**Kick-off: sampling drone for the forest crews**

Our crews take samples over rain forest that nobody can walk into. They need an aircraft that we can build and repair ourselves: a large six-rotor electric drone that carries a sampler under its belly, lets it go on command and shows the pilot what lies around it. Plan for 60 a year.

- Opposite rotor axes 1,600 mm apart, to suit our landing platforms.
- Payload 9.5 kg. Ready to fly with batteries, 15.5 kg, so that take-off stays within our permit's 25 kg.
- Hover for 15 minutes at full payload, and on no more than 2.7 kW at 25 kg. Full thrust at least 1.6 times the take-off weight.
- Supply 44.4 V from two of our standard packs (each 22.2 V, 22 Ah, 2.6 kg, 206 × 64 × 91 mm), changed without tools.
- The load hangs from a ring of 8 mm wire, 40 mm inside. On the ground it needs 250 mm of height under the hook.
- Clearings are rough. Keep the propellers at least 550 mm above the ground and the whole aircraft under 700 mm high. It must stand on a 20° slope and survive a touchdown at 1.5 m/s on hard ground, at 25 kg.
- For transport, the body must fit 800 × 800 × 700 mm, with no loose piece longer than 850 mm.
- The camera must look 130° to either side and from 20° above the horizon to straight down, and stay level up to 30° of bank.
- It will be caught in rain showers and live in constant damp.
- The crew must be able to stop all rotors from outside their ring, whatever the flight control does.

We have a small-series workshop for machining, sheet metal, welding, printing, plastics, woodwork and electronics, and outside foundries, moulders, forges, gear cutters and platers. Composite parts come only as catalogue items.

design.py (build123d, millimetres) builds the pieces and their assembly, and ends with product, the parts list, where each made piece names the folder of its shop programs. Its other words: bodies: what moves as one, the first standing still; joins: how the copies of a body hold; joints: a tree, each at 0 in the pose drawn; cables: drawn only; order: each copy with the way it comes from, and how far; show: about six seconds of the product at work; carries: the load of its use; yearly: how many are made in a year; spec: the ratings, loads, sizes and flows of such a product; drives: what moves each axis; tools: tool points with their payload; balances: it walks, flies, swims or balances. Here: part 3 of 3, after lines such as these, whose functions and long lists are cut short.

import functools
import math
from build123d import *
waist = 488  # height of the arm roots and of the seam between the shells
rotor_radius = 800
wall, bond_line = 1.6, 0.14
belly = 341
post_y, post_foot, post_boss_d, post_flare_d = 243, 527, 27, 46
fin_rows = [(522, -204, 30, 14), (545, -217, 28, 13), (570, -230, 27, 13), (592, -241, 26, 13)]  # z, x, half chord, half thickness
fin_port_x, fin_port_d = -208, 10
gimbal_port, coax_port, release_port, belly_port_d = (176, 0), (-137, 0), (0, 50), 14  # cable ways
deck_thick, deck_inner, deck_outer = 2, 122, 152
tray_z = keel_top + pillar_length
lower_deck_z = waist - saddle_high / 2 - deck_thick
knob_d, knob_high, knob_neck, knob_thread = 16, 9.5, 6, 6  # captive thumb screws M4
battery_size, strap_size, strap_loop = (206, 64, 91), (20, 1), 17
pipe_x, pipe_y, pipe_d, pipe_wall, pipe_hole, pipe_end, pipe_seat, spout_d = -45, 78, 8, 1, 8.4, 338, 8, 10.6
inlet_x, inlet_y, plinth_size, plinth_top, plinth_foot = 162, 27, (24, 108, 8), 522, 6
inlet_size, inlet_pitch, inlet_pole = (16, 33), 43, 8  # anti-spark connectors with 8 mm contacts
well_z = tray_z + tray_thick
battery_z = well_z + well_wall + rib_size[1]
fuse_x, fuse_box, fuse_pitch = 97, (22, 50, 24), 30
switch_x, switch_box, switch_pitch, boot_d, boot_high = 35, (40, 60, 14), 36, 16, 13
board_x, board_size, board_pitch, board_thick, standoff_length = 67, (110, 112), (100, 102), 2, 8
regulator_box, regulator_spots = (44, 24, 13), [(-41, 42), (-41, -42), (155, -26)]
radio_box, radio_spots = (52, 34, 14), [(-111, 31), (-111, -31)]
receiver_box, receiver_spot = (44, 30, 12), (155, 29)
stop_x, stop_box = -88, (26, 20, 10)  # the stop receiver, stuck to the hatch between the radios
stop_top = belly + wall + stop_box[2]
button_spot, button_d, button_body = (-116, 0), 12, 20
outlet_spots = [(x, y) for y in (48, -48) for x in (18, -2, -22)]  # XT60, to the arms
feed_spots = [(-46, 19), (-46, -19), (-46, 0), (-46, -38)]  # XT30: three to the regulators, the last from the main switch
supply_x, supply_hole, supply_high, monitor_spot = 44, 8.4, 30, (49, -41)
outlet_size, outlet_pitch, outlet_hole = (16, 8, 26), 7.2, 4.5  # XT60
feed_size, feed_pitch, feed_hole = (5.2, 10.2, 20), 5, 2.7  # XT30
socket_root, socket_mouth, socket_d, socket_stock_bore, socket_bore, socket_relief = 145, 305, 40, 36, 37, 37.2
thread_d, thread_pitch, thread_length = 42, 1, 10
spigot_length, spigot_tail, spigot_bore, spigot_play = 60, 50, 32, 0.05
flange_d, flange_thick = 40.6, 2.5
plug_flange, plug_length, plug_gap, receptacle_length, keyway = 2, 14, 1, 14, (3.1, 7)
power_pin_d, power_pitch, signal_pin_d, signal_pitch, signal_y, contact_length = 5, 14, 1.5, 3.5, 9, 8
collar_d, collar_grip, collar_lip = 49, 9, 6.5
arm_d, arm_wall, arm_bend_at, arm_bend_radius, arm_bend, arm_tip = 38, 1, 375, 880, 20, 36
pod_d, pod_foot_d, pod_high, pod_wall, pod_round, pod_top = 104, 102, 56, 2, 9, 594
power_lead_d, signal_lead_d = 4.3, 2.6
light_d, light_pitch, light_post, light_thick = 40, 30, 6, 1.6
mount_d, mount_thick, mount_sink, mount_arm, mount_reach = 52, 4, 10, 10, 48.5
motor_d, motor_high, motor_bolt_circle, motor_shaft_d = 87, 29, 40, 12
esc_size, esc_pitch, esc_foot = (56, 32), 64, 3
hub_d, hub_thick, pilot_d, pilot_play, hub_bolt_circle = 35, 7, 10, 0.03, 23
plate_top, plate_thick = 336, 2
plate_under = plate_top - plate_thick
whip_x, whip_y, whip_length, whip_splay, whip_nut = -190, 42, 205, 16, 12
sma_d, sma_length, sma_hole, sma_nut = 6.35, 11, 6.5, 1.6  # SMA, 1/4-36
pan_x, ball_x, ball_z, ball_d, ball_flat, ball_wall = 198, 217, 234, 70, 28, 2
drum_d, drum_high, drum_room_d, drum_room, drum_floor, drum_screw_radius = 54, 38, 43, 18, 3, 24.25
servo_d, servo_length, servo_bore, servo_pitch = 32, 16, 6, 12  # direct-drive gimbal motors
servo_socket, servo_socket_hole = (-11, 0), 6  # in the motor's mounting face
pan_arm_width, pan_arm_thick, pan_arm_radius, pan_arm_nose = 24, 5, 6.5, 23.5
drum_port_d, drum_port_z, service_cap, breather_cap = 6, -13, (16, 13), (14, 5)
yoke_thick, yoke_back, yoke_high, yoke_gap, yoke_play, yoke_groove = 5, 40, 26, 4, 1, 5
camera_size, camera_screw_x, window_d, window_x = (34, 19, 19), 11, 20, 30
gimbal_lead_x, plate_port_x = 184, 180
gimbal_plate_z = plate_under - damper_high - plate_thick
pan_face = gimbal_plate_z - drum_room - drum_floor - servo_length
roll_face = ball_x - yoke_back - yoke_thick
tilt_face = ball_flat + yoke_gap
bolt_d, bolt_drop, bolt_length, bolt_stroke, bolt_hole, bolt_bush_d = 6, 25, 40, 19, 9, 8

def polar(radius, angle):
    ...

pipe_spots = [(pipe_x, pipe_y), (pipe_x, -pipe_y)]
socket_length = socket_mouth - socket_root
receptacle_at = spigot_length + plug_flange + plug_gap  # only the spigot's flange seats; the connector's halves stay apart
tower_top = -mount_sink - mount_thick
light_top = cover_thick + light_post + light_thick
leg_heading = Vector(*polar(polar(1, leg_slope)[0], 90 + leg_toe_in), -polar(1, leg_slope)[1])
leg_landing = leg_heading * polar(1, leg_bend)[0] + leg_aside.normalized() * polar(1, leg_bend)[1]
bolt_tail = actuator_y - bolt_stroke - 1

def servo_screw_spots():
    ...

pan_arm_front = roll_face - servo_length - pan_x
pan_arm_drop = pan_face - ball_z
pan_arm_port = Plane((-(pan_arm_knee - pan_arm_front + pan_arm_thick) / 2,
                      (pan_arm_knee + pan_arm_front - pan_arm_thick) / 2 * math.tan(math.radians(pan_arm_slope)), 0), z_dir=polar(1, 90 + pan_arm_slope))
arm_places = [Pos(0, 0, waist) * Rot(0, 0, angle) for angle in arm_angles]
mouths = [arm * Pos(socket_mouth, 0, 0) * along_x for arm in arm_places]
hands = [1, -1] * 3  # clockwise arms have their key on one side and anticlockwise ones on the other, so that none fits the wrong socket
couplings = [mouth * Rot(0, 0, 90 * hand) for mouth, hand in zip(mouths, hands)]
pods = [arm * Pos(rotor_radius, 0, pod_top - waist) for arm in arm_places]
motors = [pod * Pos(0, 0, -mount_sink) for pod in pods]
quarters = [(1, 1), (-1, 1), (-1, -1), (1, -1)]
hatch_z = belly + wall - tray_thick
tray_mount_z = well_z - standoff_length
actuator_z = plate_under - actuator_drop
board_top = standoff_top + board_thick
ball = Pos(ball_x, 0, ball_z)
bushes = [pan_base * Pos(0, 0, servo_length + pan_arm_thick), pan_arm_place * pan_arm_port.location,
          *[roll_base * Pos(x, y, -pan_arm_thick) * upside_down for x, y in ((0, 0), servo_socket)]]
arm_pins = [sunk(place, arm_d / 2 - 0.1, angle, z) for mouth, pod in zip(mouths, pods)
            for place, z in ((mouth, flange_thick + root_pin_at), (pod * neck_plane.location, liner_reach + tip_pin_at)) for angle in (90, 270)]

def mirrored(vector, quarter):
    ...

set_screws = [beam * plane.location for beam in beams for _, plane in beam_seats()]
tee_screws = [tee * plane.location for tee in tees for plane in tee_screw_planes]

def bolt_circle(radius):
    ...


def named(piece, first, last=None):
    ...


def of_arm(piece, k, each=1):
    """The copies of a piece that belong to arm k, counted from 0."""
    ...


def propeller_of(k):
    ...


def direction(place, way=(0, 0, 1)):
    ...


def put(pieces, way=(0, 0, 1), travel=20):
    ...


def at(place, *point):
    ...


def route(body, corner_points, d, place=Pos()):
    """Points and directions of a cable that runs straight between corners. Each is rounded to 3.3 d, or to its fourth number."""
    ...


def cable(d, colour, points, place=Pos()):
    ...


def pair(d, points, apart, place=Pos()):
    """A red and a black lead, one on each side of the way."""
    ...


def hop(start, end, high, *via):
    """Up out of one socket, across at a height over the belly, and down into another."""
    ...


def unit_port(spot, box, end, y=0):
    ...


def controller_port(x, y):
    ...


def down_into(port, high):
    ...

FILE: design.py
def arm_cables(k):
    """From the board and the flight controller to the receptacle, from the plug to the speed controller, and on to motor and light."""
    arm, pod, hand, side = arm_places[k], pods[k], hands[k], 1 if k < 3 else -1
    row = k if k < 3 else 5 - k  # 0: a front arm, 1: a side arm, 2: a rear arm
    receptacle, plug = socket_mouth - receptacle_at - receptacle_length, socket_mouth - spigot_length + plug_length
    notch, under_tray = deck_inner + (11 if row == 1 else 14), tray_z - 6
    outlet_x, outlet_y = outlet_spots[k if k < 3 else 8 - k]
    pads, edge = tower_top - esc_foot - 5.6, esc_size[1] / 2
    corner, rise = arm_bend_at + arm_bend_radius * math.tan(math.radians(arm_bend / 2)), pod_top - waist + pads

    def out_of_socket(y, z):
        return [at(arm, receptacle, y, z), at(arm, notch, y, z)]

    def up_the_arm(y):
        return [(corner, y, 0, arm_bend_radius), (corner + rise / math.tan(math.radians(arm_bend)), y, rise), (rotor_radius - edge, y, rise)]

    leads = []
    for colour, pole in (("red", 1), ("black", -1)):
        contact, high = hand * pole * power_pitch / 2, 55 + 3.5 * (pole if row == 2 else -pole)
        pin = (board_x + outlet_x + pole * outlet_pitch / 2, outlet_y, board_top + outlet_size[2])
        (x, y, _), level, wide = at(arm, notch, contact, 0), belly + high, side * (103 - 3 * pole)
        slack = [[(x, y, under_tray), (x + 40, y, under_tray), (x + 40, y, level)],
                 [(x, y, lower_deck_z - 8), (x, wide, belly + 84), (x, wide, level), (pin[0], wide, level)], [(x, y, level)]][row]
        leads += [cable(power_lead_d, colour, out_of_socket(contact, 0) + slack + down_into(pin, high)),
                  cable(power_lead_d, colour, [(plug, contact, 0), *up_the_arm(contact)], arm)]
    (x, y, _), port = at(arm, notch, 0, 0), controller_port(31 - 3 * row, side * (12 + 4.5 * (row == 1)))
    slack = [[(x, y, under_tray), (port[0], side * 58, under_tray)],
             [(x, y, lower_deck_z - 8), (x, side * 106, under_tray), (-34, side * 60, under_tray)], [(x, y, under_tray)]][row]
    leads += [cable(signal_lead_d, "grey", out_of_socket(0, hand * signal_y) + slack + down_into(port, under_tray - belly)),
              cable(signal_lead_d, "grey", [(plug, 0, hand * signal_y), (socket_mouth, 0, hand * signal_y), (socket_mouth + 40, 0, 0), *up_the_arm(0)], arm)]
    leads += [cable(3.3, "black", [(edge, y, pads), (35, y, pads), (35, y, 8 - mount_sink)], pod) for y in (-6, 0, 6)]
    light = light_top - pod_high - light_thick - 2
    return leads + pair(1, [(13, 0, pads - 0.5), (13, 0, -32), (27, 0, -38), (27, 0, light), (16, 0, light)], (0, -0.65, 0), pod)


def battery_cables():
    """Each pack plugs into its inlet, and the main fuse joins the inner poles in series. The outer poles feed the board, plus by way of the main switch."""
    plug, inlet_foot, awg_8 = plinth_top + 14, plinth_top - 12, 6.5
    fuse, boot, outer = tray_mount_z - fuse_box[2] / 2, tray_mount_z - switch_box[2] - boot_high / 2, inlet_y + inlet_pole
    plus, minus = (down_into((board_x + supply_x, side * inlet_pole, board_top + supply_high), 62) for side in (1, -1))
    leads = []
    for side, colour in ((1, "black"), (-1, "red")):
        y, inner = side * inlet_y, side * (inlet_y - inlet_pole)
        leads += pair(awg_8, [(inlet_x - inlet_size[0] / 2, y, plug), (inlet_x - 33, y, plug + 18), (battery_size[0] / 2 - 3, y, battery_z + battery_size[2] - 4)], (0, inlet_pole, 0))
        leads.append(cable(awg_8, colour, [(inlet_x, inner, inlet_foot), (inlet_x, inner, fuse), (fuse_x + fuse_box[0] / 2, side * fuse_pitch / 2, fuse)]))
    stud, loop = switch_pitch / 2, switch_x - 30
    return leads + [
        cable(awg_8, "red", [(inlet_x, outer, inlet_foot), (inlet_x, outer, boot), (fuse_x - 22, outer, boot), (switch_x + boot_d / 2 - 1, stud + 3, boot)]),
        cable(awg_8, "red", [(switch_x - boot_d / 2, -stud, boot), (loop, -stud, boot), (loop, stud + 11, belly + 62), *plus]),
        cable(awg_8, "black", [(inlet_x, -outer, inlet_foot), (inlet_x, -outer, belly + 89), (inlet_x + 48, -outer - 14, belly + 89), (inlet_x + 48, -inlet_pole, belly + 62), *minus])]


def avionics_cables():
    feed = lambda k: (board_x + feed_spots[k][0], feed_spots[k][1], board_top + feed_size[2])
    switch = lambda y: (switch_x - switch_box[0] / 2, y, tray_mount_z - switch_box[2] / 2)
    twelve_volts = lambda y: unit_port(regulator_spots[2], regulator_box, 1, y)
    release = lambda y: (release_port[0], release_port[1] + y, actuator_z)
    gimbal = lambda x, y: [(gimbal_port[0] + x, y, belly - 3), (gimbal_lead_x + x, y, gimbal_plate_z + 6), (gimbal_lead_x + x, y, gimbal_plate_z - 6)]
    to_gimbal = lambda start, x, y, high, *via: hop(start, gimbal(x, y)[0], high, *via) + gimbal(x, y)[1:]
    level = switch(0)[2]
    leads = []
    for k, spot in enumerate(regulator_spots):
        leads += pair(1.6, hop(feed(k), unit_port(spot, regulator_box, 1 if k < 2 else -1), 43), (0, feed_pitch / 2, 0))
    for spot, y in zip(regulator_spots, (14, -14)):
        leads += pair(1.6, hop(unit_port(spot, regulator_box, -1, -3 * y / 14), controller_port(-28, y), 37), (1, 0, 0))
    leads += pair(1.2, hop(controller_port(-31, 0), unit_port(radio_spots[0], radio_box, 1, 4), 33), (0.5, 0.5, 0))
    leads += pair(1.2, hop(twelve_volts(-4), unit_port(radio_spots[1], radio_box, 1, -4), 34, (128, -58), (-62, -58)), (0, 0.7, 0))
    leads += pair(1.2, hop(twelve_volts(0), release(2.5), 39, (150, 10), (150, 57), (20, 57)), (0.5, 0.7, 0))
    leads += pair(1.2, to_gimbal(twelve_volts(4), 0, -1.5, 33), (0.7, 0, 0))
    leads += pair(1.6, [switch(-6), (-40, -6, level), (-40, feed_spots[3][1], belly + 62), *down_into(feed(3), 52)], (1, 1, 0))
    terminal = hatch_z + button_body + 5
    leads += [  # the enable loop runs through the button and the stop receiver's contact; the last lead is that receiver's antenna, in the tail
        cable(1, "red", [switch(3), (button_spot[0] - 22, 3, level), (button_spot[0], 2, belly + 50), (button_spot[0], 2, terminal)]),
        cable(1, "black", [switch(-1), (stop_x, -1, level), (stop_x, -1, stop_top)]),
        cable(1, "black", hop((stop_x - 9, -2, stop_top), (button_spot[0], -2, terminal), 36)),
        cable(1.2, "black", [(stop_x - 9, 8, stop_top), (stop_x - 9, 8, stop_top + 6), (-150, 10, stop_top + 6), (-215, 40, belly + 89), (-250, 74, waist)])]
    for spot, y in zip(regulator_spots, (3, -3)):
        leads += pair(1, hop(unit_port(spot, regulator_box, -1, y), (stop_x + 8, 2 * y, stop_top), 41), (0.7, 0, 0))
    top_x, top_z = fin_rows[-1][1], fin_rows[-1][0] - 5
    leads += [cable(1.8, "grey", way) for way in (
        [switch(7), (button_spot[0] - 14, 9, level), *down_into(unit_port(radio_spots[0], radio_box, 1), 45)],
        to_gimbal(controller_port(30, -1), -1.2, 1.2, 50),
        to_gimbal(unit_port(radio_spots[1], radio_box, 1, 3), 1.2, 1.2, 47, (-66, -32), (128, -32), (190, -14), (190, 1.2)),
        hop((board_x + monitor_spot[0], monitor_spot[1], board_top + 4), controller_port(26, -3.5), 37, (90, -28), (10, -28), (10, -10)),
        hop(unit_port(receiver_spot, receiver_box, -1), controller_port(30, 3.5), 47, (30, 29), (10, 10)),
        hop(unit_port(radio_spots[0], radio_box, 1, -4), controller_port(-30, 3), 35),
        hop(controller_port(-26, 3), release(-1.5), 48),
        [(top_x, 0, top_z), (top_x, 0, top_z - 9), (fin_port_x, 0, top_z - 29), (fin_port_x, 0, belly + 80), (-150, -12, belly + 60), *down_into(controller_port(-28, -3), 60)])]
    for side, radio in zip((1, -1), radio_spots):
        gap, up = plate_top + 2.2, (coax_port[0] + 2, side * 2)
        leads.append(cable(1.8, "black", [(whip_x + 7.5, side * whip_y, gap), (whip_x + 16, side * whip_y, gap), (up[0] - 14, up[1], gap),
                                          *hop((*up, gap), unit_port(radio, radio_box, -1), 35)]))
        jack = post_foot - wall - 2.6
        way = [(7.5, post_y, jack), (11.5, post_y, jack), (11.5, post_y, waist + 20), (12, 190, waist + 27), (12, 112, waist + 27), (20, 112, belly + 95), (185, 90, belly + 80)]
        leads.append(cable(1.2, "black", [(x, side * y, z) for x, y, z in way] + [(198, side * 55, belly + 48)] + down_into(unit_port(receiver_spot, receiver_box, 1, side * 3), 42)))
    return leads


def gimbal_cables():
    """Four wires (12 V, CAN high, CAN low, 0 V) run from the controller to the pan motor, four more to the roll motor, and on from socket to socket to tilt motor
    and camera; a micro coax brings the video back. They twist in the hollow shafts, cross the pan arm by its port and lie in the yoke's groove."""
    board, arm, face = gimbal_plate_z - 7.6 - pan_face, Pos(pan_x, 0, pan_face), tilt_face - servo_length
    port, out, socket = pan_arm_port.origin, pan_arm_port.z_dir, servo_socket[0]
    inside, outside, back = port - out * 12, port + out * 5, pan_arm_front - pan_arm_thick - 4
    over_the_arm = [(0, 0), (0, -10.5), (inside.X, inside.Y), (outside.X, outside.Y), (back - 2, outside.Y - 12)]

    def lead(d, colour, *stretches):
        return {"d": d, "finish": f"{colour} rubber", "through": [stop for body, points in stretches for stop in route(body, points, d, arm if body in ("airframe", "pan arm") else ball)]}

    on_arm = lambda y, points: ("pan arm", [(x, y, z) for x, z in points])
    down_the_shaft = lambda y: ("airframe", [(0, y, board), (0, y, servo_length + drum_floor)])
    round_the_yoke = lambda z: ("yoke", [(roll_face - ball_x, 0, z), (1.4 - yoke_back, 0, z), (1.4 - yoke_back, tilt_face + 1.3, z, 22), (0, tilt_face + 1.3, z), (0, tilt_face - 4, z)])
    into_the_shaft = lambda x: [(x, -pan_arm_drop), (pan_arm_front, -pan_arm_drop)]
    roll_in, roll_out = 0.8 - socket - pan_arm_drop, -0.8 - socket - pan_arm_drop
    leads = [lead(1.1, "grey", down_the_shaft(0), on_arm(0, over_the_arm + into_the_shaft(back - 2)), round_the_yoke(0), ("camera ball", [(0, face, 0), (0, camera_size[1] / 2, 0)]))]
    for colour, way in (("red", 1.7), ("yellow", 0.95), ("green", -0.95), ("black", -1.7)):
        leads += [
            lead(0.7, colour, ("airframe", [(socket, way, board), (socket, way, servo_length - 3)])),
            lead(0.7, colour, down_the_shaft(way), on_arm(way, over_the_arm + [(back - 2, roll_in), (pan_arm_front + 3, roll_in)])),
            lead(0.7, colour, on_arm(way, [(pan_arm_front + 3, roll_out), (back, roll_out), *into_the_shaft(back)]), round_the_yoke(way),
                 ("camera ball", [(0, face, way), (0, face - 4.5, way), (socket + 1, face - 4.5, way), (socket + 1, face + 3, way)])),
            lead(0.7, colour, ("camera ball", [(socket - 1, face + 3, way), (socket - 1, face - 4.5, way), (-camera_size[0] / 2 - 6, face - 4.5, way),
                                               (-camera_size[0] / 2 - 6, 0, way), (-camera_size[0] / 2, 0, way)]))]
    return leads


grey, black, dark = "#98a1b3 paint", "#1b1c1f anodised", "#1c1d20 plastic"
al6061, al5052, al7075 = "aluminium 6061-T6", "aluminium 5052-H32", "aluminium 7075-T6"
rotor_motor = "brushless outrunner motor 87 x 29, 100 rpm/V, 36 slots 42 poles, 50 V 1.5 kW"
speed_controller = "speed controller 12S 60 A, dip-coated to IP55, with 12 V lamp outlet"
gimbal_motor = "hollow-shaft gimbal motor 32 x 16 with its own driver and encoder, CAN in and out, 12 V 5 W"
actuator = "micro linear servo actuator 12 V 6 W, 20 mm stroke, 100 N, self-locking"
main_connector = "with 8 mm contacts, anti-spark, 150 A, 300 A for 10 s"
whip = "whip antenna 220 mm with knuckle, SMA"


def made(material, finish, folder):
    return {"folder": folder, "material": material, "finish": finish}


def unit(name, grams, finish=dark, material="ABS", holes=(), male=False):
    """holes: (diameter, pitch, from, to) of each thread."""
    return {"bought": name, "grams": grams, "finish": finish, "material": material,
            "threads": [{"male": male, "d": d, "pitch": pitch, "from": list(a), "to": list(b)} for d, pitch, a, b in holes]}


def tapped(d, pitch, spots, start, end):
    return [(d, pitch, (x, y, start), (x, y, end)) for x, y in spots]


pieces = {
    "Upper shell": made("PC-ABS", grey, "upper_shell"),
    "Lower shell": made("PC-ABS", grey, "lower_shell"),
    "Battery well": made("PA12", "#1c1d20 paint", "battery_well"),
    "Nose band": made("PA12", dark, "nose_band"),
    "Tail band": made("PA12", dark, "tail_band"),
    "Front band": made("PA12", dark, "front_band"),
    "Rear band": made("PA12", dark, "rear_band"),
    "Bay rim": made("PA12", grey, "bay_rim"),
    "Fin": made("PA12", grey, "fin"),
    "Fin cap": made("PA12", dark, "fin_cap"),
    "Lower deck": made(al6061, black, "deck"),
    "Upper deck": made(al6061, black, "deck"),
    "Bulkhead": made(al6061, black, "bulkhead"),
    "Saddle": made(al6061, black, "saddle"),

    "Socket": {**made(al6061, black, "socket"), "threads": [
        {"male": True, "d": thread_d, "pitch": thread_pitch, "from": [0, 0, socket_length - thread_length], "to": [0, 0, socket_length]}]},
    "Deck spacer": made(al6061, "aluminium", "deck_spacer"),
    "Tray spacer": made(al6061, "aluminium", "tray_spacer"),
    "Battery tray": made(al5052, black, "battery_tray"),
    "Pillar": made(al6061, "aluminium", "pillar"),
    "Retainer": made(al5052, black, "retainer"),
    "Retainer pad": made("foam", "black foam", "retainer_pad"),
    "Keel plate": made(al5052, black, "keel_plate"),
    "Hatch": made(al5052, black, "hatch"),
    "Power board": made("FR4", "green", "power_board"),
    "Spigot": made(al6061, "aluminium", "spigot"),
    "Collar": {**made(al6061, black, "collar"), "threads": [
        {"male": False, "d": thread_d, "pitch": thread_pitch, "from": [0, 0, 0], "to": [0, 0, collar_grip + flange_thick - 3]}]},
    "Arm tube": made(al6061, grey, "arm_tube"),
    "Pod liner": made(al6061, grey, "pod_liner"),
    "Arm grommet": made("silicone", "black rubber", "arm_grommet"),
    "Pod": made("PA6-GF30", grey, "pod"),
    "Motor plate": made(al6061, black, "motor_plate"),
    "Pod cover": made("PETG", "clear", "pod_cover"),
    "Light board": made("FR4", "green", "light_board"),
    "Clamp plate": made(al6061, "aluminium", "clamp_plate"),
    "Belly plate": made(al6061, black, "belly_plate"),
    "Belly spacer": made(al6061, "aluminium", "belly_spacer"),
    "Leg beam": made(al7075, black, "leg_beam"),
    "Leg": made(al7075, black, "leg"),
    "Tee": made("aluminium A356", "aluminium", "tee"),
    "Skid": made(al7075, black, "skid"),
    "Front sleeve": made("foam", "#c8283c foam", "sleeve"),
    "Rear sleeve": made("foam", "black foam", "sleeve"),
    "Clevis": made(al6061, black, "clevis"),
    "Release pin": made("stainless steel 303", "stainless steel", "release_pin"),
    "Gimbal plate": made(al6061, black, "gimbal_plate"),
    "Pan drum": {**made(al6061, black, "pan_drum"), "threads": [
        {"male": False, "d": drum_port_d, "pitch": 1, "from": [side * drum_d / 2, 0, drum_port_z], "to": [side * drum_room_d / 2, 0, drum_port_z]} for side in (1, -1)]},
    "Pan arm": made(al5052, black, "pan_arm"),
    "Yoke": made("PA12", dark, "yoke"),
    "Idler pin": made("stainless steel 303", "stainless steel", "idler_pin"),
    "Ball left": made("PA12", dark, "ball_left"),
    "Ball right": made("PA12", dark, "ball_right"),
    "Propeller CW": unit("balanced carbon propeller 29 x 9.5 in, clockwise, pilot 10, four M3 on 23", 105, "#77737f plastic", "carbon-epoxy"),
    "Propeller CCW": unit("balanced carbon propeller 29 x 9.5 in, anticlockwise, pilot 10, four M3 on 23", 105, "#77737f plastic", "carbon-epoxy"),
    "Pod limiter": unit("knurled steel compression limiter M3 x 4 with flange", 0.35, "zinc steel", "steel"),
    "Motor base": unit(rotor_motor, 50, black, al6061, tapped(4, 0.7, bolt_circle(motor_bolt_circle / 2), 0, 7)),
    "Motor stator": unit(rotor_motor, 185, "copper", "copper"),
    "Motor bearing": unit(rotor_motor, 6, "steel", "bearing steel 100Cr6"),
    "Motor bell": unit(rotor_motor, 110, black, al6061, tapped(3, 0.5, bolt_circle(hub_bolt_circle / 2), motor_high, 22)),
    "Motor magnets": unit(rotor_motor, 43, "nickel", "steel"),
    "ESC sink": unit(speed_controller, 25, black, al6061),
    "ESC board": unit(speed_controller, 45, "#1f4f9c plastic", "FR4"),
    "Arm plug": unit("keyed circular plug 32 mm, 2 x 60 A and 4 signal pins, removable crimp contacts", 14, dark, "PA6-GF30 V0"),
    "Arm receptacle": unit("keyed circular receptacle 37 mm, 2 x 60 A and 4 signal contacts, floating and removable", 14, dark, "PA6-GF30 V0"),
    "Battery": unit("lithium-polymer pack 6S 22.2 V 22 Ah 15C with protection and thermistor", 2600, "#232428 plastic", "PVC"),
    "Lifting strap": unit("self-adhesive webbing battery strap 20 x 1 with lifting loop", 6, "black rubber", "fabric"),
    "Retainer screw": unit("captive knurled thumb screw M4 x 12, head 16", 8, "blackened steel", "stainless steel 303",
                           tapped(4, 0.7, [(0, 0)], -knob_neck, -knob_neck - knob_thread), male=True),
    "Fuse holder": unit("MIDI fuse holder with lid and fuse 150 A 58 V", 40, dark, "PA6-GF30 V0"),
    "Main switch": unit("solid-state main switch 60 V 150 A, 300 A for 10 s, with soft start, enable loop, radio kill input and an unswitched outlet fused at 5 A",
                        80, black, al6061),
    "Drain pipe": unit("nylon tube 8 x 1, 108 long", 2.5, dark, "PA12"),
    "Well foam": unit("self-adhesive foam pad 40 x 20 x 6", 0.5, "black foam", "foam"),
    "Edge guard": unit("adhesive-lined rubber edge channel for 2 mm sheet, 36 long", 0.5, "black rubber", "rubber EPDM"),
    "Battery inlet": unit(f"sealed panel socket {main_connector}", 25, dark, "PA6"),
    "Battery plug": unit(f"sealed right-angle plug {main_connector}", 22, dark, "PA6"),
    "Main outlet": unit(f"board connector pair {main_connector}", 42, dark, "PA6"),
    "Arm outlet": unit("connector pair XT60, 60 A", 7, "#e0b020 plastic", "PA6"),
    "Regulator outlet": unit("connector pair XT30, 15 A", 2, "#e0b020 plastic", "PA6"),
    "Arming button": unit("sealed latching stop button M12 x 0.75, 24 V 2 A", 8, "#b02828 plastic", "PA6", tapped(button_d, 0.75, [(0, 0)], 0, 12), male=True),
    "Gimbal grommet": unit("rubber grommet for a hole of 8, bore 5.6, grip 2", 0.3, "black rubber", "rubber EPDM"),
    "Service plug": unit("sealing plug M6 with grip 16 x 13", 3, holes=tapped(drum_port_d, 1, [(0, 0)], 0, -5), male=True),
    "Breather": unit("membrane vent plug M6", 1, holes=tapped(drum_port_d, 1, [(0, 0)], 0, -5), male=True),
    "Cable bush": unit("flanged nylon cable bush for a hole of 6", 0.1, dark, "PA6"),
    "Grommet": unit("rubber grommet for a hole of 14, bore 9, grip 1.5", 1, "black rubber", "rubber EPDM"),
    "Flight controller": unit("flight controller 5 V 3 W with gyroscopes, accelerometers, barometer and log card", 75),
    "Controller pad": unit("self-adhesive damping pad 74 x 46 x 3", 2, "black foam", "foam"),
    "Regulator 5 V": unit("step-down regulator 60 V to 5 V 5 A", 22, "#b02828 paint", al6061),
    "Regulator 12 V": unit("step-down regulator 60 V to 12 V 5 A", 22, "#b02828 paint", al6061),
    "Control radio": unit("command and telemetry radio 900 MHz with kill output, 5 V 2 W", 35, black, al6061),
    "Video radio": unit("video radio 2.4 GHz, 12 V 6 W", 45, black, al6061),
    "Satellite receiver": unit("dual-antenna RTK satellite receiver 5 V 1 W", 25, black, al6061),
    "Stop receiver": unit("radio stop receiver 433 MHz with its own hand transmitter, two 5 V inputs joined by diodes, latching contact 24 V 1 A, wire antenna, self-adhesive", 15),
    "Compass": unit("magnetometer module 5 V, self-adhesive", 3),
    "Helix antenna": unit("helix satellite antenna 25 x 68, SMA", 22, holes=tapped(sma_d, 0.706, [(0, 0)], 2, 10)),
    "Whip nut": unit(whip, 4, "nickel", "brass C360", tapped(sma_d, 0.706, [(0, 0)], 0, -8)),
    "Whip antenna": unit(whip, 16),
    "SMA jack": unit("right-angle SMA bulkhead jack", 4, "brass", "brass C360", tapped(sma_d, 0.706, [(0, 0)], 0, -sma_length), male=True),
    "SMA nut": unit("panel nut 1/4-36, 8 across flats", 0.3, "brass", "brass C360", tapped(sma_d, 0.706, [(0, 0)], 0, sma_nut)),
    "Gimbal motor case": unit(gimbal_motor, 24, black, al6061, tapped(2.5, 0.45, servo_screw_spots(), 0, 4.5)),
    "Gimbal motor output": unit(gimbal_motor, 16, black, al6061, tapped(2.5, 0.45, servo_screw_spots(), servo_length, servo_length - 4)),
    "Gimbal controller": unit("three-axis gimbal controller, CAN master, 12 V 2 W", 8, "green plastic", "FR4", tapped(2.5, 0.45, [(0, servo_pitch), (0, -servo_pitch)], 0, -5.5)),
    "Camera": unit("camera module 4K with gyroscope on CAN and video by micro coax, 12 V 2 W", 30, holes=[
        (2, 0.4, (x, -camera_size[1] / 2, 0), (x, 5 - camera_size[1] / 2, 0)) for x in (camera_screw_x, -camera_screw_x)]),
    "Window": unit("coated glass window 20 x 1.5", 1, "clear", "glass"),
    "Damper": unit("silicone damping ball 15 x 16", 2, "black rubber", "silicone"),
    "Anti-drop pin": unit("black nylon anti-drop pin 3 x 30 for damping balls, head 10", 0.4, dark, "PA6"),
    "Anti-drop washer": unit("large black nylon washer ISO 7093 M3, 3.2 x 9 x 0.8", 0.05, dark, "PA6"),
    "Anti-drop clip": {"bought": "DIN6799 2.3", "finish": "stainless steel"},
    "Pin bush": unit("PTFE-lined bronze plain bush 6 x 8 x 6", 1, "bronze", "phosphor bronze"),
    "Actuator case": unit(actuator, 42),
    "Actuator rod": unit(actuator, 8, "stainless steel", "stainless steel 304", tapped(3, 0.5, [(0, 0)], 0, 6), male=True),
    **{piece: {"bought": name} for piece, name in {
        "Cap screw": "TAPPING 2.2x6.5", "Light screw": "TAPPING 2.2x6.5", "Ball screw": "TAPPING 2.2x6.5", "Cover screw": "TAPPING 2.9x9.5",
        "Deck screw": "ISO7380 M3x8", "Pillar bolt": "ISO7380 M5x35", "Inlet screw": "ISO7380 M3x8", "Hatch screw": "ISO7380 M3x6",
        "Board screw": "ISO7380 M3x6", "Lock screw": "ISO4762 M3x6", "Pod screw": "ISO7380 M3x10", "Motor screw": "ISO7380 M4x10",
        "ESC screw": "ISO7380 M3x10", "Propeller screw": "ISO7380 M3x16", "Beam screw": "ISO7380 M4x10", "Set screw": "ISO4026 M3x4",
        "Clevis screw": "ISO7380 M3x12", "Actuator screw": "ISO7380 M3x6", "Drum screw": "ISO7380 M2.5x6", "Gimbal screw": "ISO7380 M2.5x8",
        "Tilt motor screw": "ISO7380 M2.5x5", "Camera screw": "ISO4762 M2x8", "Rim insert": "INSERT M4x8", "Inlet insert": "INSERT M3x6",
        "Standoff": "STANDOFF M3x8", "Actuator standoff": "STANDOFF M3x10", "Pan finger": "ISO2338 3x20",
        **dict.fromkeys(("Arm key", "Arm pin", "Saddle pin", "Plug pin", "Receptacle pin", "Pan stop"), "ISO2338 3x8"), "Arm seal": "ORING 34x1.5",
        "Deck bolt": "ISO4762 M5x80", "Tee screw": "ISO4026 M3x3", "Holder screw": "ISO7380 M3x6", "Clinch nut": "CLINCH M3",
        "Button nut": "ISO4035 M12x0.75", "Idler outer ring": "BEARING 684", "Idler inner ring": "BEARING 684"}.items()},
}

up, down, fore, aft, left, right = (0, 0, 1), (0, 0, -1), (1, 0, 0), (-1, 0, 0), (0, 1, 0), (0, -1, 0)


def arm_steps(k):
    """One arm is built on the bench with its drive and light, then plugged in."""
    out, neck = direction(mouths[k]), direction(arm_places[k], (polar(1, arm_bend)[0], 0, polar(1, arm_bend)[1]))
    inward = [-v for v in out]
    return [
        {"group": f"spigot {k + 1}", "steps": [
            {"put": of_arm("Spigot", k)}, put(of_arm("Arm key", k), direction(couplings[k], aft), 10),
            put(of_arm("Plug pin", k), direction(couplings[k], right), 10), put(of_arm("Arm plug", k), inward, 20),
            {"put": of_arm("Arm seal", k), "in_place": "opened"}]},  # the O-ring is stretched over the nose
        {"group": f"drive {k + 1}", "steps": [
            {"put": of_arm("Motor plate", k)},
            put([*of_arm("Motor base", k), *of_arm("Motor stator", k), *of_arm("Motor bearing", k, 2), *of_arm("Motor bell", k), *of_arm("Motor magnets", k)]),
            put(of_arm("Motor screw", k, 4), down), put(of_arm("ESC sink", k) + of_arm("ESC board", k), down), put(of_arm("ESC screw", k, 2), down)]},
        {"group": f"light {k + 1}", "steps": [{"put": of_arm("Pod cover", k)}, put(of_arm("Light board", k)), put(of_arm("Light screw", k, 2))]},
        {"group": f"pod {k + 1}", "steps": [{"put": of_arm("Pod liner", k)}, put(of_arm("Pod", k), neck, 60)]},  # it is moulded on, and both are painted as one
        {"group": f"arm {k + 1}", "steps": [
            {"put": of_arm("Arm tube", k)}, put(of_arm("Collar", k), inward, 25), put(f"@spigot {k + 1}", inward, 60), put(f"@pod {k + 1}", neck, 45),
            *[put(pin, direction(place, down), 10) for pin, place in zip(of_arm("Arm pin", k, 4), arm_pins[4 * k:])], put(of_arm("Pod limiter", k, 4), down, 50),
            {"put": of_arm("Arm grommet", k), "path": [[30 * v for v in neck], [0, 0, 45]]},
            put(f"@drive {k + 1}", up, 45), put(of_arm("Pod screw", k, 4), down, 50), put(f"@light {k + 1}", down), put(of_arm("Cover screw", k, 3), down)]},
        put(f"@arm {k + 1}", out, 85), put(of_arm("Lock screw", k), direction(mouths[k], right), 10)]


def gear_steps():
    """Legs go into the beams; each skid is then pushed through its two tees."""
    steps = [{"put": ["Belly plate-1"]}, put(named("Clinch nut", 9, 12)), put(named("Actuator standoff", 1, 4)), put(named("Leg beam", 1, 2), down), put(named("Beam screw", 1, 4))]
    for k, quarter in enumerate(quarters):
        steps += [put(named("Leg", k + 1), mirrored(leg_heading, quarter), 35), put(named("Tee", k + 1), mirrored(leg_landing, quarter), 30)]
    steps += [put(named("Skid", 1, 2), fore, 500), put(named("Front sleeve", 1, 2), fore, 160), put(named("Rear sleeve", 1, 2), aft, 160)]
    return steps + [put(named(piece, k + 1), direction(place), 8) for piece, places in (("Set screw", set_screws), ("Tee screw", tee_screws)) for k, place in enumerate(places)]


gimbal_steps = [
    {"group": "ball", "steps": [
        {"put": ["Ball left-1"]}, put(["Gimbal motor case-3", "Gimbal motor output-3"], left), put(named("Tilt motor screw", 1, 4), right), put("Window-1", right, 25),
        {"group": "camera", "steps": [{"put": ["Ball right-1"]}, put("Camera-1", left, 25), put(named("Camera screw", 1, 2), right, 25),
                                      put(["Idler outer ring-1", "Idler inner ring-1"], right, 8)]},
        put("@camera", right, 25), put(named("Ball screw", 1, 2), right, 30)]},
    {"group": "gimbal", "steps": [
        {"put": ["Pan drum-1"]}, put(named("Pan stop", 1, 2), up, 30), put("Service plug-1", fore), put("Breather-1", aft),
        put(["Gimbal motor case-1", "Gimbal motor output-1"], down), put(named("Drum screw", 7, 10), up, 25),
        {"group": "gimbal lid", "steps": [{"put": ["Gimbal plate-1"]}, put("Gimbal grommet-1"), put("Gimbal controller-1", down), put(named("Drum screw", 5, 6))]},
        put("@gimbal lid"), put(named("Drum screw", 1, 4)), {"group": "pan arm", "steps": [{"put": ["Pan arm-1"]}, put("Pan finger-1")]},
        put("@pan arm", down), put(named("Gimbal screw", 1, 4), down),
        *[put(named("Cable bush", k + 1), direction(place), 8) for k, place in enumerate(bushes)],
        put(["Gimbal motor case-2", "Gimbal motor output-2"], fore), put(named("Gimbal screw", 13, 16), aft), put("Yoke-1", fore, 30),
        put(named("Gimbal screw", 5, 8), fore), put("@ball", fore, 70), put(named("Gimbal screw", 9, 12), left), put("Idler pin-1", right)]}]

frame_steps = [
    {"put": ["Lower deck-1"]}, *[put(of_arm("Edge guard", k), direction(arm_places[k], aft)) for k in range(6)],
    put(named("Saddle", 1, 12)), put(named("Deck screw", 1, 24), down), *[put(of_arm("Saddle pin", k), direction(couplings[k], aft), 10) for k in range(6)],
    put(named("Bulkhead", 1, 6)), put(named("Deck spacer", 1, 4)), put("Upper deck-1", up, 30), put(named("Deck screw", 25, 48)),
    *[step for k in range(6) for step in (
        {"group": f"socket {k + 1}", "steps": [{"put": of_arm("Socket", k)}, put(of_arm("Receptacle pin", k), direction(couplings[k], right), 10),
                                               put(of_arm("Arm receptacle", k), direction(mouths[k], down), 100)]},
        put(f"@socket {k + 1}", direction(mouths[k]), 50))],
    {"group": "tray", "steps": [
        {"put": ["Battery tray-1"]}, put(named("Standoff", 17, 20)), put(["Fuse holder-1", "Main switch-1"], down), put(named("Holder screw", 1, 4), down, 30)]},
    put(named("Tray spacer", 1, 4), down), put("@tray", down), put(named("Pillar", 1, 4), down), put(named("Deck bolt", 1, 4), up, 85)]

avionics_steps = [
    {"put": ["Hatch-1"]}, put(named("Standoff", 1, 16), down, 10), put(named("Grommet", 1, 3), up, 10), put("Arming button-1", down, 30), put("Button nut-1", up, 30),
    {"group": "power board", "steps": [{"put": ["Power board-1"]}, put(["Main outlet-1", *named("Arm outlet", 1, 6), *named("Regulator outlet", 1, 4)])]},
    put("@power board"), put([*named("Regulator 5 V", 1, 2), "Regulator 12 V-1", "Control radio-1", "Video radio-1", "Satellite receiver-1"]),
    put(named("Board screw", 1, 16)), put("Controller pad-1"), put("Flight controller-1"), put("Stop receiver-1")]

bands = ["Nose band-1", "Tail band-1", *named("Front band", 1, 2), *named("Rear band", 1, 2)]

hull_steps = [
    {"put": ["Lower shell-1"]}, {"group": "keel", "steps": [{"put": ["Keel plate-1"]}, put(named("Clinch nut", 1, 8))]}, put("@keel", up, 160), put(bands, up, 30),
    {"group": "frame", "steps": frame_steps}, put("@frame", up, 160),
    {"group": "well", "steps": [
        {"put": ["Battery well-1"]}, put(named("Drain pipe", 1, 2), down), put(named("Well foam", 1, 8), up, 60),
        put(named("Inlet insert", 1, 4)), put(named("Battery inlet", 1, 2), up, 30), put(named("Inlet screw", 1, 4))]},
    put("@well", up, 180),
    {"group": "top", "steps": [
        {"put": ["Upper shell-1"]},
        {"group": "rim", "steps": [{"put": ["Bay rim-1"]}, put(named("Rim insert", 1, 4), up, 25)]}, put("@rim", down, 90),
        put(named("SMA jack", 1, 2), down, 50), put(named("SMA nut", 1, 2)), put(named("Helix antenna", 1, 2)), put("Fin-1"),
        {"group": "fin cap", "steps": [{"put": ["Fin cap-1"]}, put("Compass-1", down)]}, put("@fin cap"), put(named("Cap screw", 1, 2))]},
    put("@top", up, 60), {"group": "avionics", "steps": avionics_steps}, put("@avionics", down, 50), put(named("Hatch screw", 1, 8), down)]

order = [
    *gear_steps(),
    {"group": "clevis", "steps": [{"put": ["Clevis-1"]}, put("Pin bush-1", left, 8), put("Pin bush-2", right, 8)]},
    put("@clevis", down), put(named("Clevis screw", 1, 4), down),
    {"group": "release", "steps": [{"put": ["Actuator case-1", "Actuator rod-1"]}, put("Release pin-1", right, 10)]},
    {"put": ["@release"], "path": [[0, 40, 0], [0, 0, -40]]}, put(named("Actuator screw", 1, 4), down),
    put(named("SMA jack", 3, 4)), put(named("SMA nut", 3, 4), down), *[put(of_arm("Whip nut", k) + of_arm("Whip antenna", k), down) for k in range(2)],
    *gimbal_steps, put(named("Damper", 1, 4), down), put("@gimbal", down, 30), put(named("Anti-drop pin", 1, 2), up, 35),
    *[step for k, side in ((1, left), (2, right)) for step in (
        {"put": named("Anti-drop washer", k), "path": [[0, 0, -6], [30 * v for v in side]]}, put(named("Anti-drop clip", k), side))],
    put(named("Belly spacer", 1, 4)), {"group": "hull", "steps": hull_steps}, put("@hull"), put(named("Pillar bolt", 1, 4), down, 40),
    *[step for k in range(6) for step in arm_steps(k)],
    *[step for k in (1, 2) for step in (
        {"group": f"pack {k}", "steps": [{"put": [f"Battery-{k}"]}, put(f"Lifting strap-{k}", fore, 120)]}, put(f"@pack {k}", up, 135))],
    put(named("Battery plug", 1, 2), up, 70),
    {"group": "retainer", "steps": [{"put": ["Retainer-1"]}, put("Retainer pad-1", down)]}, put("@retainer", up, 40), put(named("Retainer screw", 1, 4)),
    put([propeller_of(k) for k in range(6)]), put(named("Clamp plate", 1, 6)), put(named("Propeller screw", 1, 24)),
]

# Glue is toughened epoxy, but for the pads, foam, straps, edge guards and stop receiver, which come self-adhesive, and the arm grommets.
# Every screw in metal takes medium thread locker, but for the retainer's thumb screws, which the pad's thrust keeps tight.
joins = [
    ["Keel plate-1", "Lower shell-1", "glue"], ["Window-1", "Ball left-1", "glue"],
    ["Battery well-1", "Battery tray-1", "glue"], ["Battery well-1", "Upper deck-1", "glue"],
    ["Upper shell-1", "Lower shell-1", "glue"], *[[band, shell, "glue"] for band in bands for shell in ("Lower shell-1", "Upper shell-1")],
    ["Bay rim-1", "Upper shell-1", "glue"], ["Fin-1", "Upper shell-1", "glue"], ["Compass-1", "Fin cap-1", "glue"],
    ["Retainer pad-1", "Retainer-1", "glue"], ["Controller pad-1", "Hatch-1", "glue"], ["Flight controller-1", "Controller pad-1", "glue"],
    ["Stop receiver-1", "Hatch-1", "glue"],
    ["Idler pin-1", "Yoke-1", "glue"], ["Idler outer ring-1", "Ball right-1", "glue"],
    ["Idler inner ring-1", "Idler pin-1", "glue"],  # a film of retaining compound in 0.03 of play
    ["Pan finger-1", "Pan arm-1", "press"], *[[stop, "Pan drum-1", "press"] for stop in named("Pan stop", 1, 2)],
    ["Gimbal grommet-1", "Gimbal plate-1", "snap"], *[[bush, "Pan arm-1", "glue"] for bush in named("Cable bush", 1, 4)],
    *[[grommet, "Hatch-1", "snap"] for grommet in named("Grommet", 1, 3)],
    *[[saddle, deck, "glue"] for saddle in named("Saddle", 1, 12) for deck in ("Lower deck-1", "Upper deck-1")],  # the bond takes the shear, the screws the peel
    *[[piece, "Battery well-1", "glue"] for piece in named("Well foam", 1, 8) + named("Drain pipe", 1, 2)],
    *[[pipe, "Keel plate-1", "glue"] for pipe in named("Drain pipe", 1, 2)],
    *[[f"Lifting strap-{k}", f"Battery-{k}", "glue"] for k in (1, 2)],
    *[[bush, "Clevis-1", "press"] for bush in named("Pin bush", 1, 2)],
    *[[f"{name} insert-{k}", piece, "press"] for name, piece in (("Rim", "Bay rim-1"), ("Inlet", "Battery well-1")) for k in range(1, 5)],  # knurled and melted in
    *[[f"Clinch nut-{k}", "Keel plate-1" if k <= 8 else "Belly plate-1", "press"] for k in range(1, 13)],
    *[[f"Standoff-{k}", "Hatch-1" if k <= 16 else "Battery tray-1", "press"] for k in range(1, 21)],
    *[[standoff, "Belly plate-1", "press"] for standoff in named("Actuator standoff", 1, 4)],
    *[[outlet, "Power board-1", "solder"] for outlet in ["Main outlet-1", *named("Arm outlet", 1, 6), *named("Regulator outlet", 1, 4)]],
    *[[f"Battery plug-{k}", f"Battery inlet-{k}", "press"] for k in (1, 2)],  # plugged in by hand, held by its sprung contacts
    *[[f"{end} sleeve-{k}", f"Skid-{k}", "press"] for end in ("Front", "Rear") for k in (1, 2)],
    *[[damper, plate, "snap"] for damper in named("Damper", 1, 4) for plate in ("Belly plate-1", "Gimbal plate-1")],
    *[join for k in (1, 2) for join in ([f"Anti-drop pin-{k}", f"Damper-{2 * k - 1}", "press"], [f"Anti-drop clip-{k}", f"Anti-drop pin-{k}", "snap"])],
    *[[f"Leg-{k}", other, "glue"] for k in range(1, 5) for other in (f"Tee-{k}", "Leg beam-1" if k in (1, 4) else "Leg beam-2")],
    *[join for k in range(1, 7) for join in (
        [f"Edge guard-{k}", "Lower deck-1", "glue"], [f"Bulkhead-{k}", "Lower deck-1", "glue"], [f"Bulkhead-{k}", "Upper deck-1", "glue"],
        [f"Socket-{k}", f"Saddle-{2 * k - 1}", "glue"], [f"Socket-{k}", f"Saddle-{2 * k}", "glue"], [f"Saddle pin-{k}", f"Saddle-{2 * k - 1}", "press"],
        [f"Socket-{k}", "Lower shell-1", "glue"], [f"Socket-{k}", "Upper shell-1", "glue"],
        [f"Arm receptacle-{k}", f"Socket-{k}", "glue"], [f"Receptacle pin-{k}", f"Socket-{k}", "press"],
        [f"Arm plug-{k}", f"Spigot-{k}", "glue"], [f"Plug pin-{k}", f"Spigot-{k}", "press"], [f"Arm key-{k}", f"Spigot-{k}", "press"],
        [f"Spigot-{k}", f"Arm tube-{k}", "glue"], [f"Pod liner-{k}", f"Arm tube-{k}", "glue"], [f"Pod-{k}", f"Pod liner-{k}", "overmould"],
        [f"Arm grommet-{k}", f"Pod liner-{k}", "glue"],  # neutral-cure silicone, in a fillet round its rim and each lead
        *[[pin, f"{piece}-{k}", "press"] for pin, piece in zip(of_arm("Arm pin", k - 1, 4), ("Spigot", "Spigot", "Pod liner", "Pod liner"))],
        *[[limiter, f"Pod-{k}", "press"] for limiter in of_arm("Pod limiter", k - 1, 4)])],
]

rotors = [f"rotor {k + 1}" for k in range(6)]

product = {
    "name": "Six-rotor field drone 1600",
    "yearly": 60,
    "pieces": pieces,
    "bodies": {
        "airframe": ["Lower shell-1"],
        **{rotor: [*of_arm("Motor bell", k), *of_arm("Motor magnets", k), propeller_of(k), *of_arm("Clamp plate", k), *of_arm("Propeller screw", k, 4)]
           for k, rotor in enumerate(rotors)},
        "pan arm": ["Gimbal motor output-1", "Pan arm-1", "Pan finger-1", "Gimbal motor case-2", *named("Cable bush", 1, 4), *named("Gimbal screw", 1, 4), *named("Gimbal screw", 13, 16)],
        "yoke": ["Gimbal motor output-2", "Yoke-1", "Gimbal motor output-3", "Idler pin-1", "Idler inner ring-1", *named("Gimbal screw", 5, 12)],
        "camera ball": ["Ball left-1", "Ball right-1", "Gimbal motor case-3", "Camera-1", "Window-1", "Idler outer ring-1",
                        *named("Tilt motor screw", 1, 4), *named("Ball screw", 1, 2), *named("Camera screw", 1, 2)],
        "release pin": ["Actuator rod-1", "Release pin-1"]},
    "joins": joins,
    "joints": [
        *[{"name": rotor, "type": "hinge", "on": "airframe", "moves": rotor, "at": list(motors[k].position), "axis": up if k % 2 else down} for k, rotor in enumerate(rotors)],
        {"name": "pan", "type": "hinge", "on": "airframe", "moves": "pan arm", "at": [pan_x, 0, pan_face], "axis": up, "range": [-150, 150]},
        {"name": "roll", "type": "hinge", "on": "pan arm", "moves": "yoke", "at": [roll_face, 0, ball_z], "axis": fore, "range": [-40, 40]},
        {"name": "tilt", "type": "hinge", "on": "yoke", "moves": "camera ball", "at": [ball_x, 0, ball_z], "axis": right, "range": [-120, 50]},
        {"name": "release", "type": "slide", "on": "airframe", "moves": "release pin", "at": [0, bolt_tail, plate_under - bolt_drop], "axis": left, "range": [0, bolt_stroke]}],
    "drives": [  # a rotor motor gives 0.095 N m an ampere: 2 N m at 21 A, 3.6 N m at 38 A; 3,300 rpm
        *[{"joint": rotor, "by": [f"Motor base-{k + 1}", f"Motor bell-{k + 1}"], "rated": 2, "peak": 3.6, "speed": 19800} for k, rotor in enumerate(rotors)],
        *[{"joint": axis, "by": [f"Gimbal motor case-{k + 1}", f"Gimbal motor output-{k + 1}"], "rated": 0.04, "peak": 0.08, "speed": 90} for k, axis in enumerate(("pan", "roll", "tilt"))],
        {"joint": "release", "by": ["Actuator case-1", "Actuator rod-1"], "rated": 100, "peak": 150, "speed": 8}],
    "tools": [{"on": "Clevis-1", "at": [0, 0, plate_under - bolt_drop], "payload_kg": 9.5}],
    "carries": [{"on": ["Release pin-1"], "newtons": 93}],
    "balances": True,
    # Rails
    #   44.4 V, 60 A in hover, 126 A at the drives' rating and 228 A for 10 s: two 6S packs -> inlets, in series through the main fuse (150 A)
    #     -> 8 AWG -> main switch -> main outlet and shunts on the power board. Connectors and switch bear 150 A, and 300 A for 10 s.
    #     Six branches, each fused at 50 A -> XT60 -> 12 AWG -> arm receptacle and plug -> 12 AWG -> speed controller (60 A) -> three 14 AWG phases -> rotor motor (38 A peak).
    #   44.4 V, 5 A, not switched: the main switch's fused outlet -> XT30 on the power board -> three XT30 outlets, each fused at 3 A -> the regulators.
    #   5 V, 5 A, twice: two regulators -> the flight controller's two inputs, joined there by diodes -> compass, satellite receiver and control radio (0.6 A).
    #     Either regulator alone keeps the radio and its kill output alive.
    #     Both also feed the stop receiver directly, and either alone keeps it alive.
    #   12 V, 5 A: third regulator -> video radio, release actuator and gimbal controller -> gimbal motors and camera.
    #   12 V, 0.1 A in each pod: speed controller -> light board.
    # Drivers and inputs
    #   Rotor motors: their speed controllers, which sense position in the windings; a grey two-core signal lead runs from the flight controller through each arm.
    #   Gimbal motors and their encoders: the driver in each motor. These and the camera's gyroscope talk to the gimbal controller on CAN (yellow and green).
    #     Grey leads bring the controller its commands and take the video to its radio.
    #   Release actuator: its own driver and position sensor; a grey lead from the flight controller.
    #   Pack current and voltage: the power board's monitor -> flight controller.
    #   Stop: the main switch cuts all six drives, whatever the flight controller does, unless the arming button under the belly
    #     and the stop receiver's contact, in series, close its enable loop
    #     and the control radio's kill output, a grey lead, frees it. So the rotors are made live and dead from outside their ring, and the avionics stay on.
    #     The kill output holds its state when the link is lost. So does the stop receiver's contact, even without power.
    #   Antennas: coax from the helices to the satellite receiver, and from the whips to the two radios.
    #   Every lead to the hatch is plugged, and long enough to let it down 70 mm. Only the stop receiver's antenna slips out of the tail, and is fed back in.
    "cables": [*battery_cables(), *[lead for k in range(6) for lead in arm_cables(k)], *avionics_cables(), *gimbal_cables()],
    "order": order,
    "show": [
        {"move": {rotor: 360 for rotor in rotors}, "seconds": 0.8},
        {"move": {**{rotor: 1260 for rotor in rotors}, "pan": -100, "roll": 25, "tilt": -20}, "seconds": 1.25, "steady": True},
        {"move": {**{rotor: 2520 for rotor in rotors}, "pan": 55, "roll": -25, "tilt": 15}, "seconds": 1.75, "steady": True},
        {"move": {**{rotor: 3420 for rotor in rotors}, "pan": 0, "roll": 0, "tilt": -90, "release": bolt_stroke / 2}, "seconds": 1.25, "steady": True},
        {"move": {**{rotor: 4320 for rotor in rotors}, "release": bolt_stroke}, "seconds": 1.25, "steady": True}],
    "spec": {"grams": 15500, "volts": 44.4, "watts": 2700, "run_hours": 0.25,
             # Rain that enters the bay leaves the well by its two drains
             "flows": [{"of": "water", "bar": 0, "in": [x, y, well_z + 4], "out": [x, y, pipe_end + 2], "bore": 5} for x, y in pipe_spots],
             # Full thrust of one rotor, on a diagonal arm and on a side arm; it lasts 10 s at most
             "loads": [{"on": plate, "newtons": 82, "way": list(up)} for plate in named("Motor plate", 1, 2)]},
}
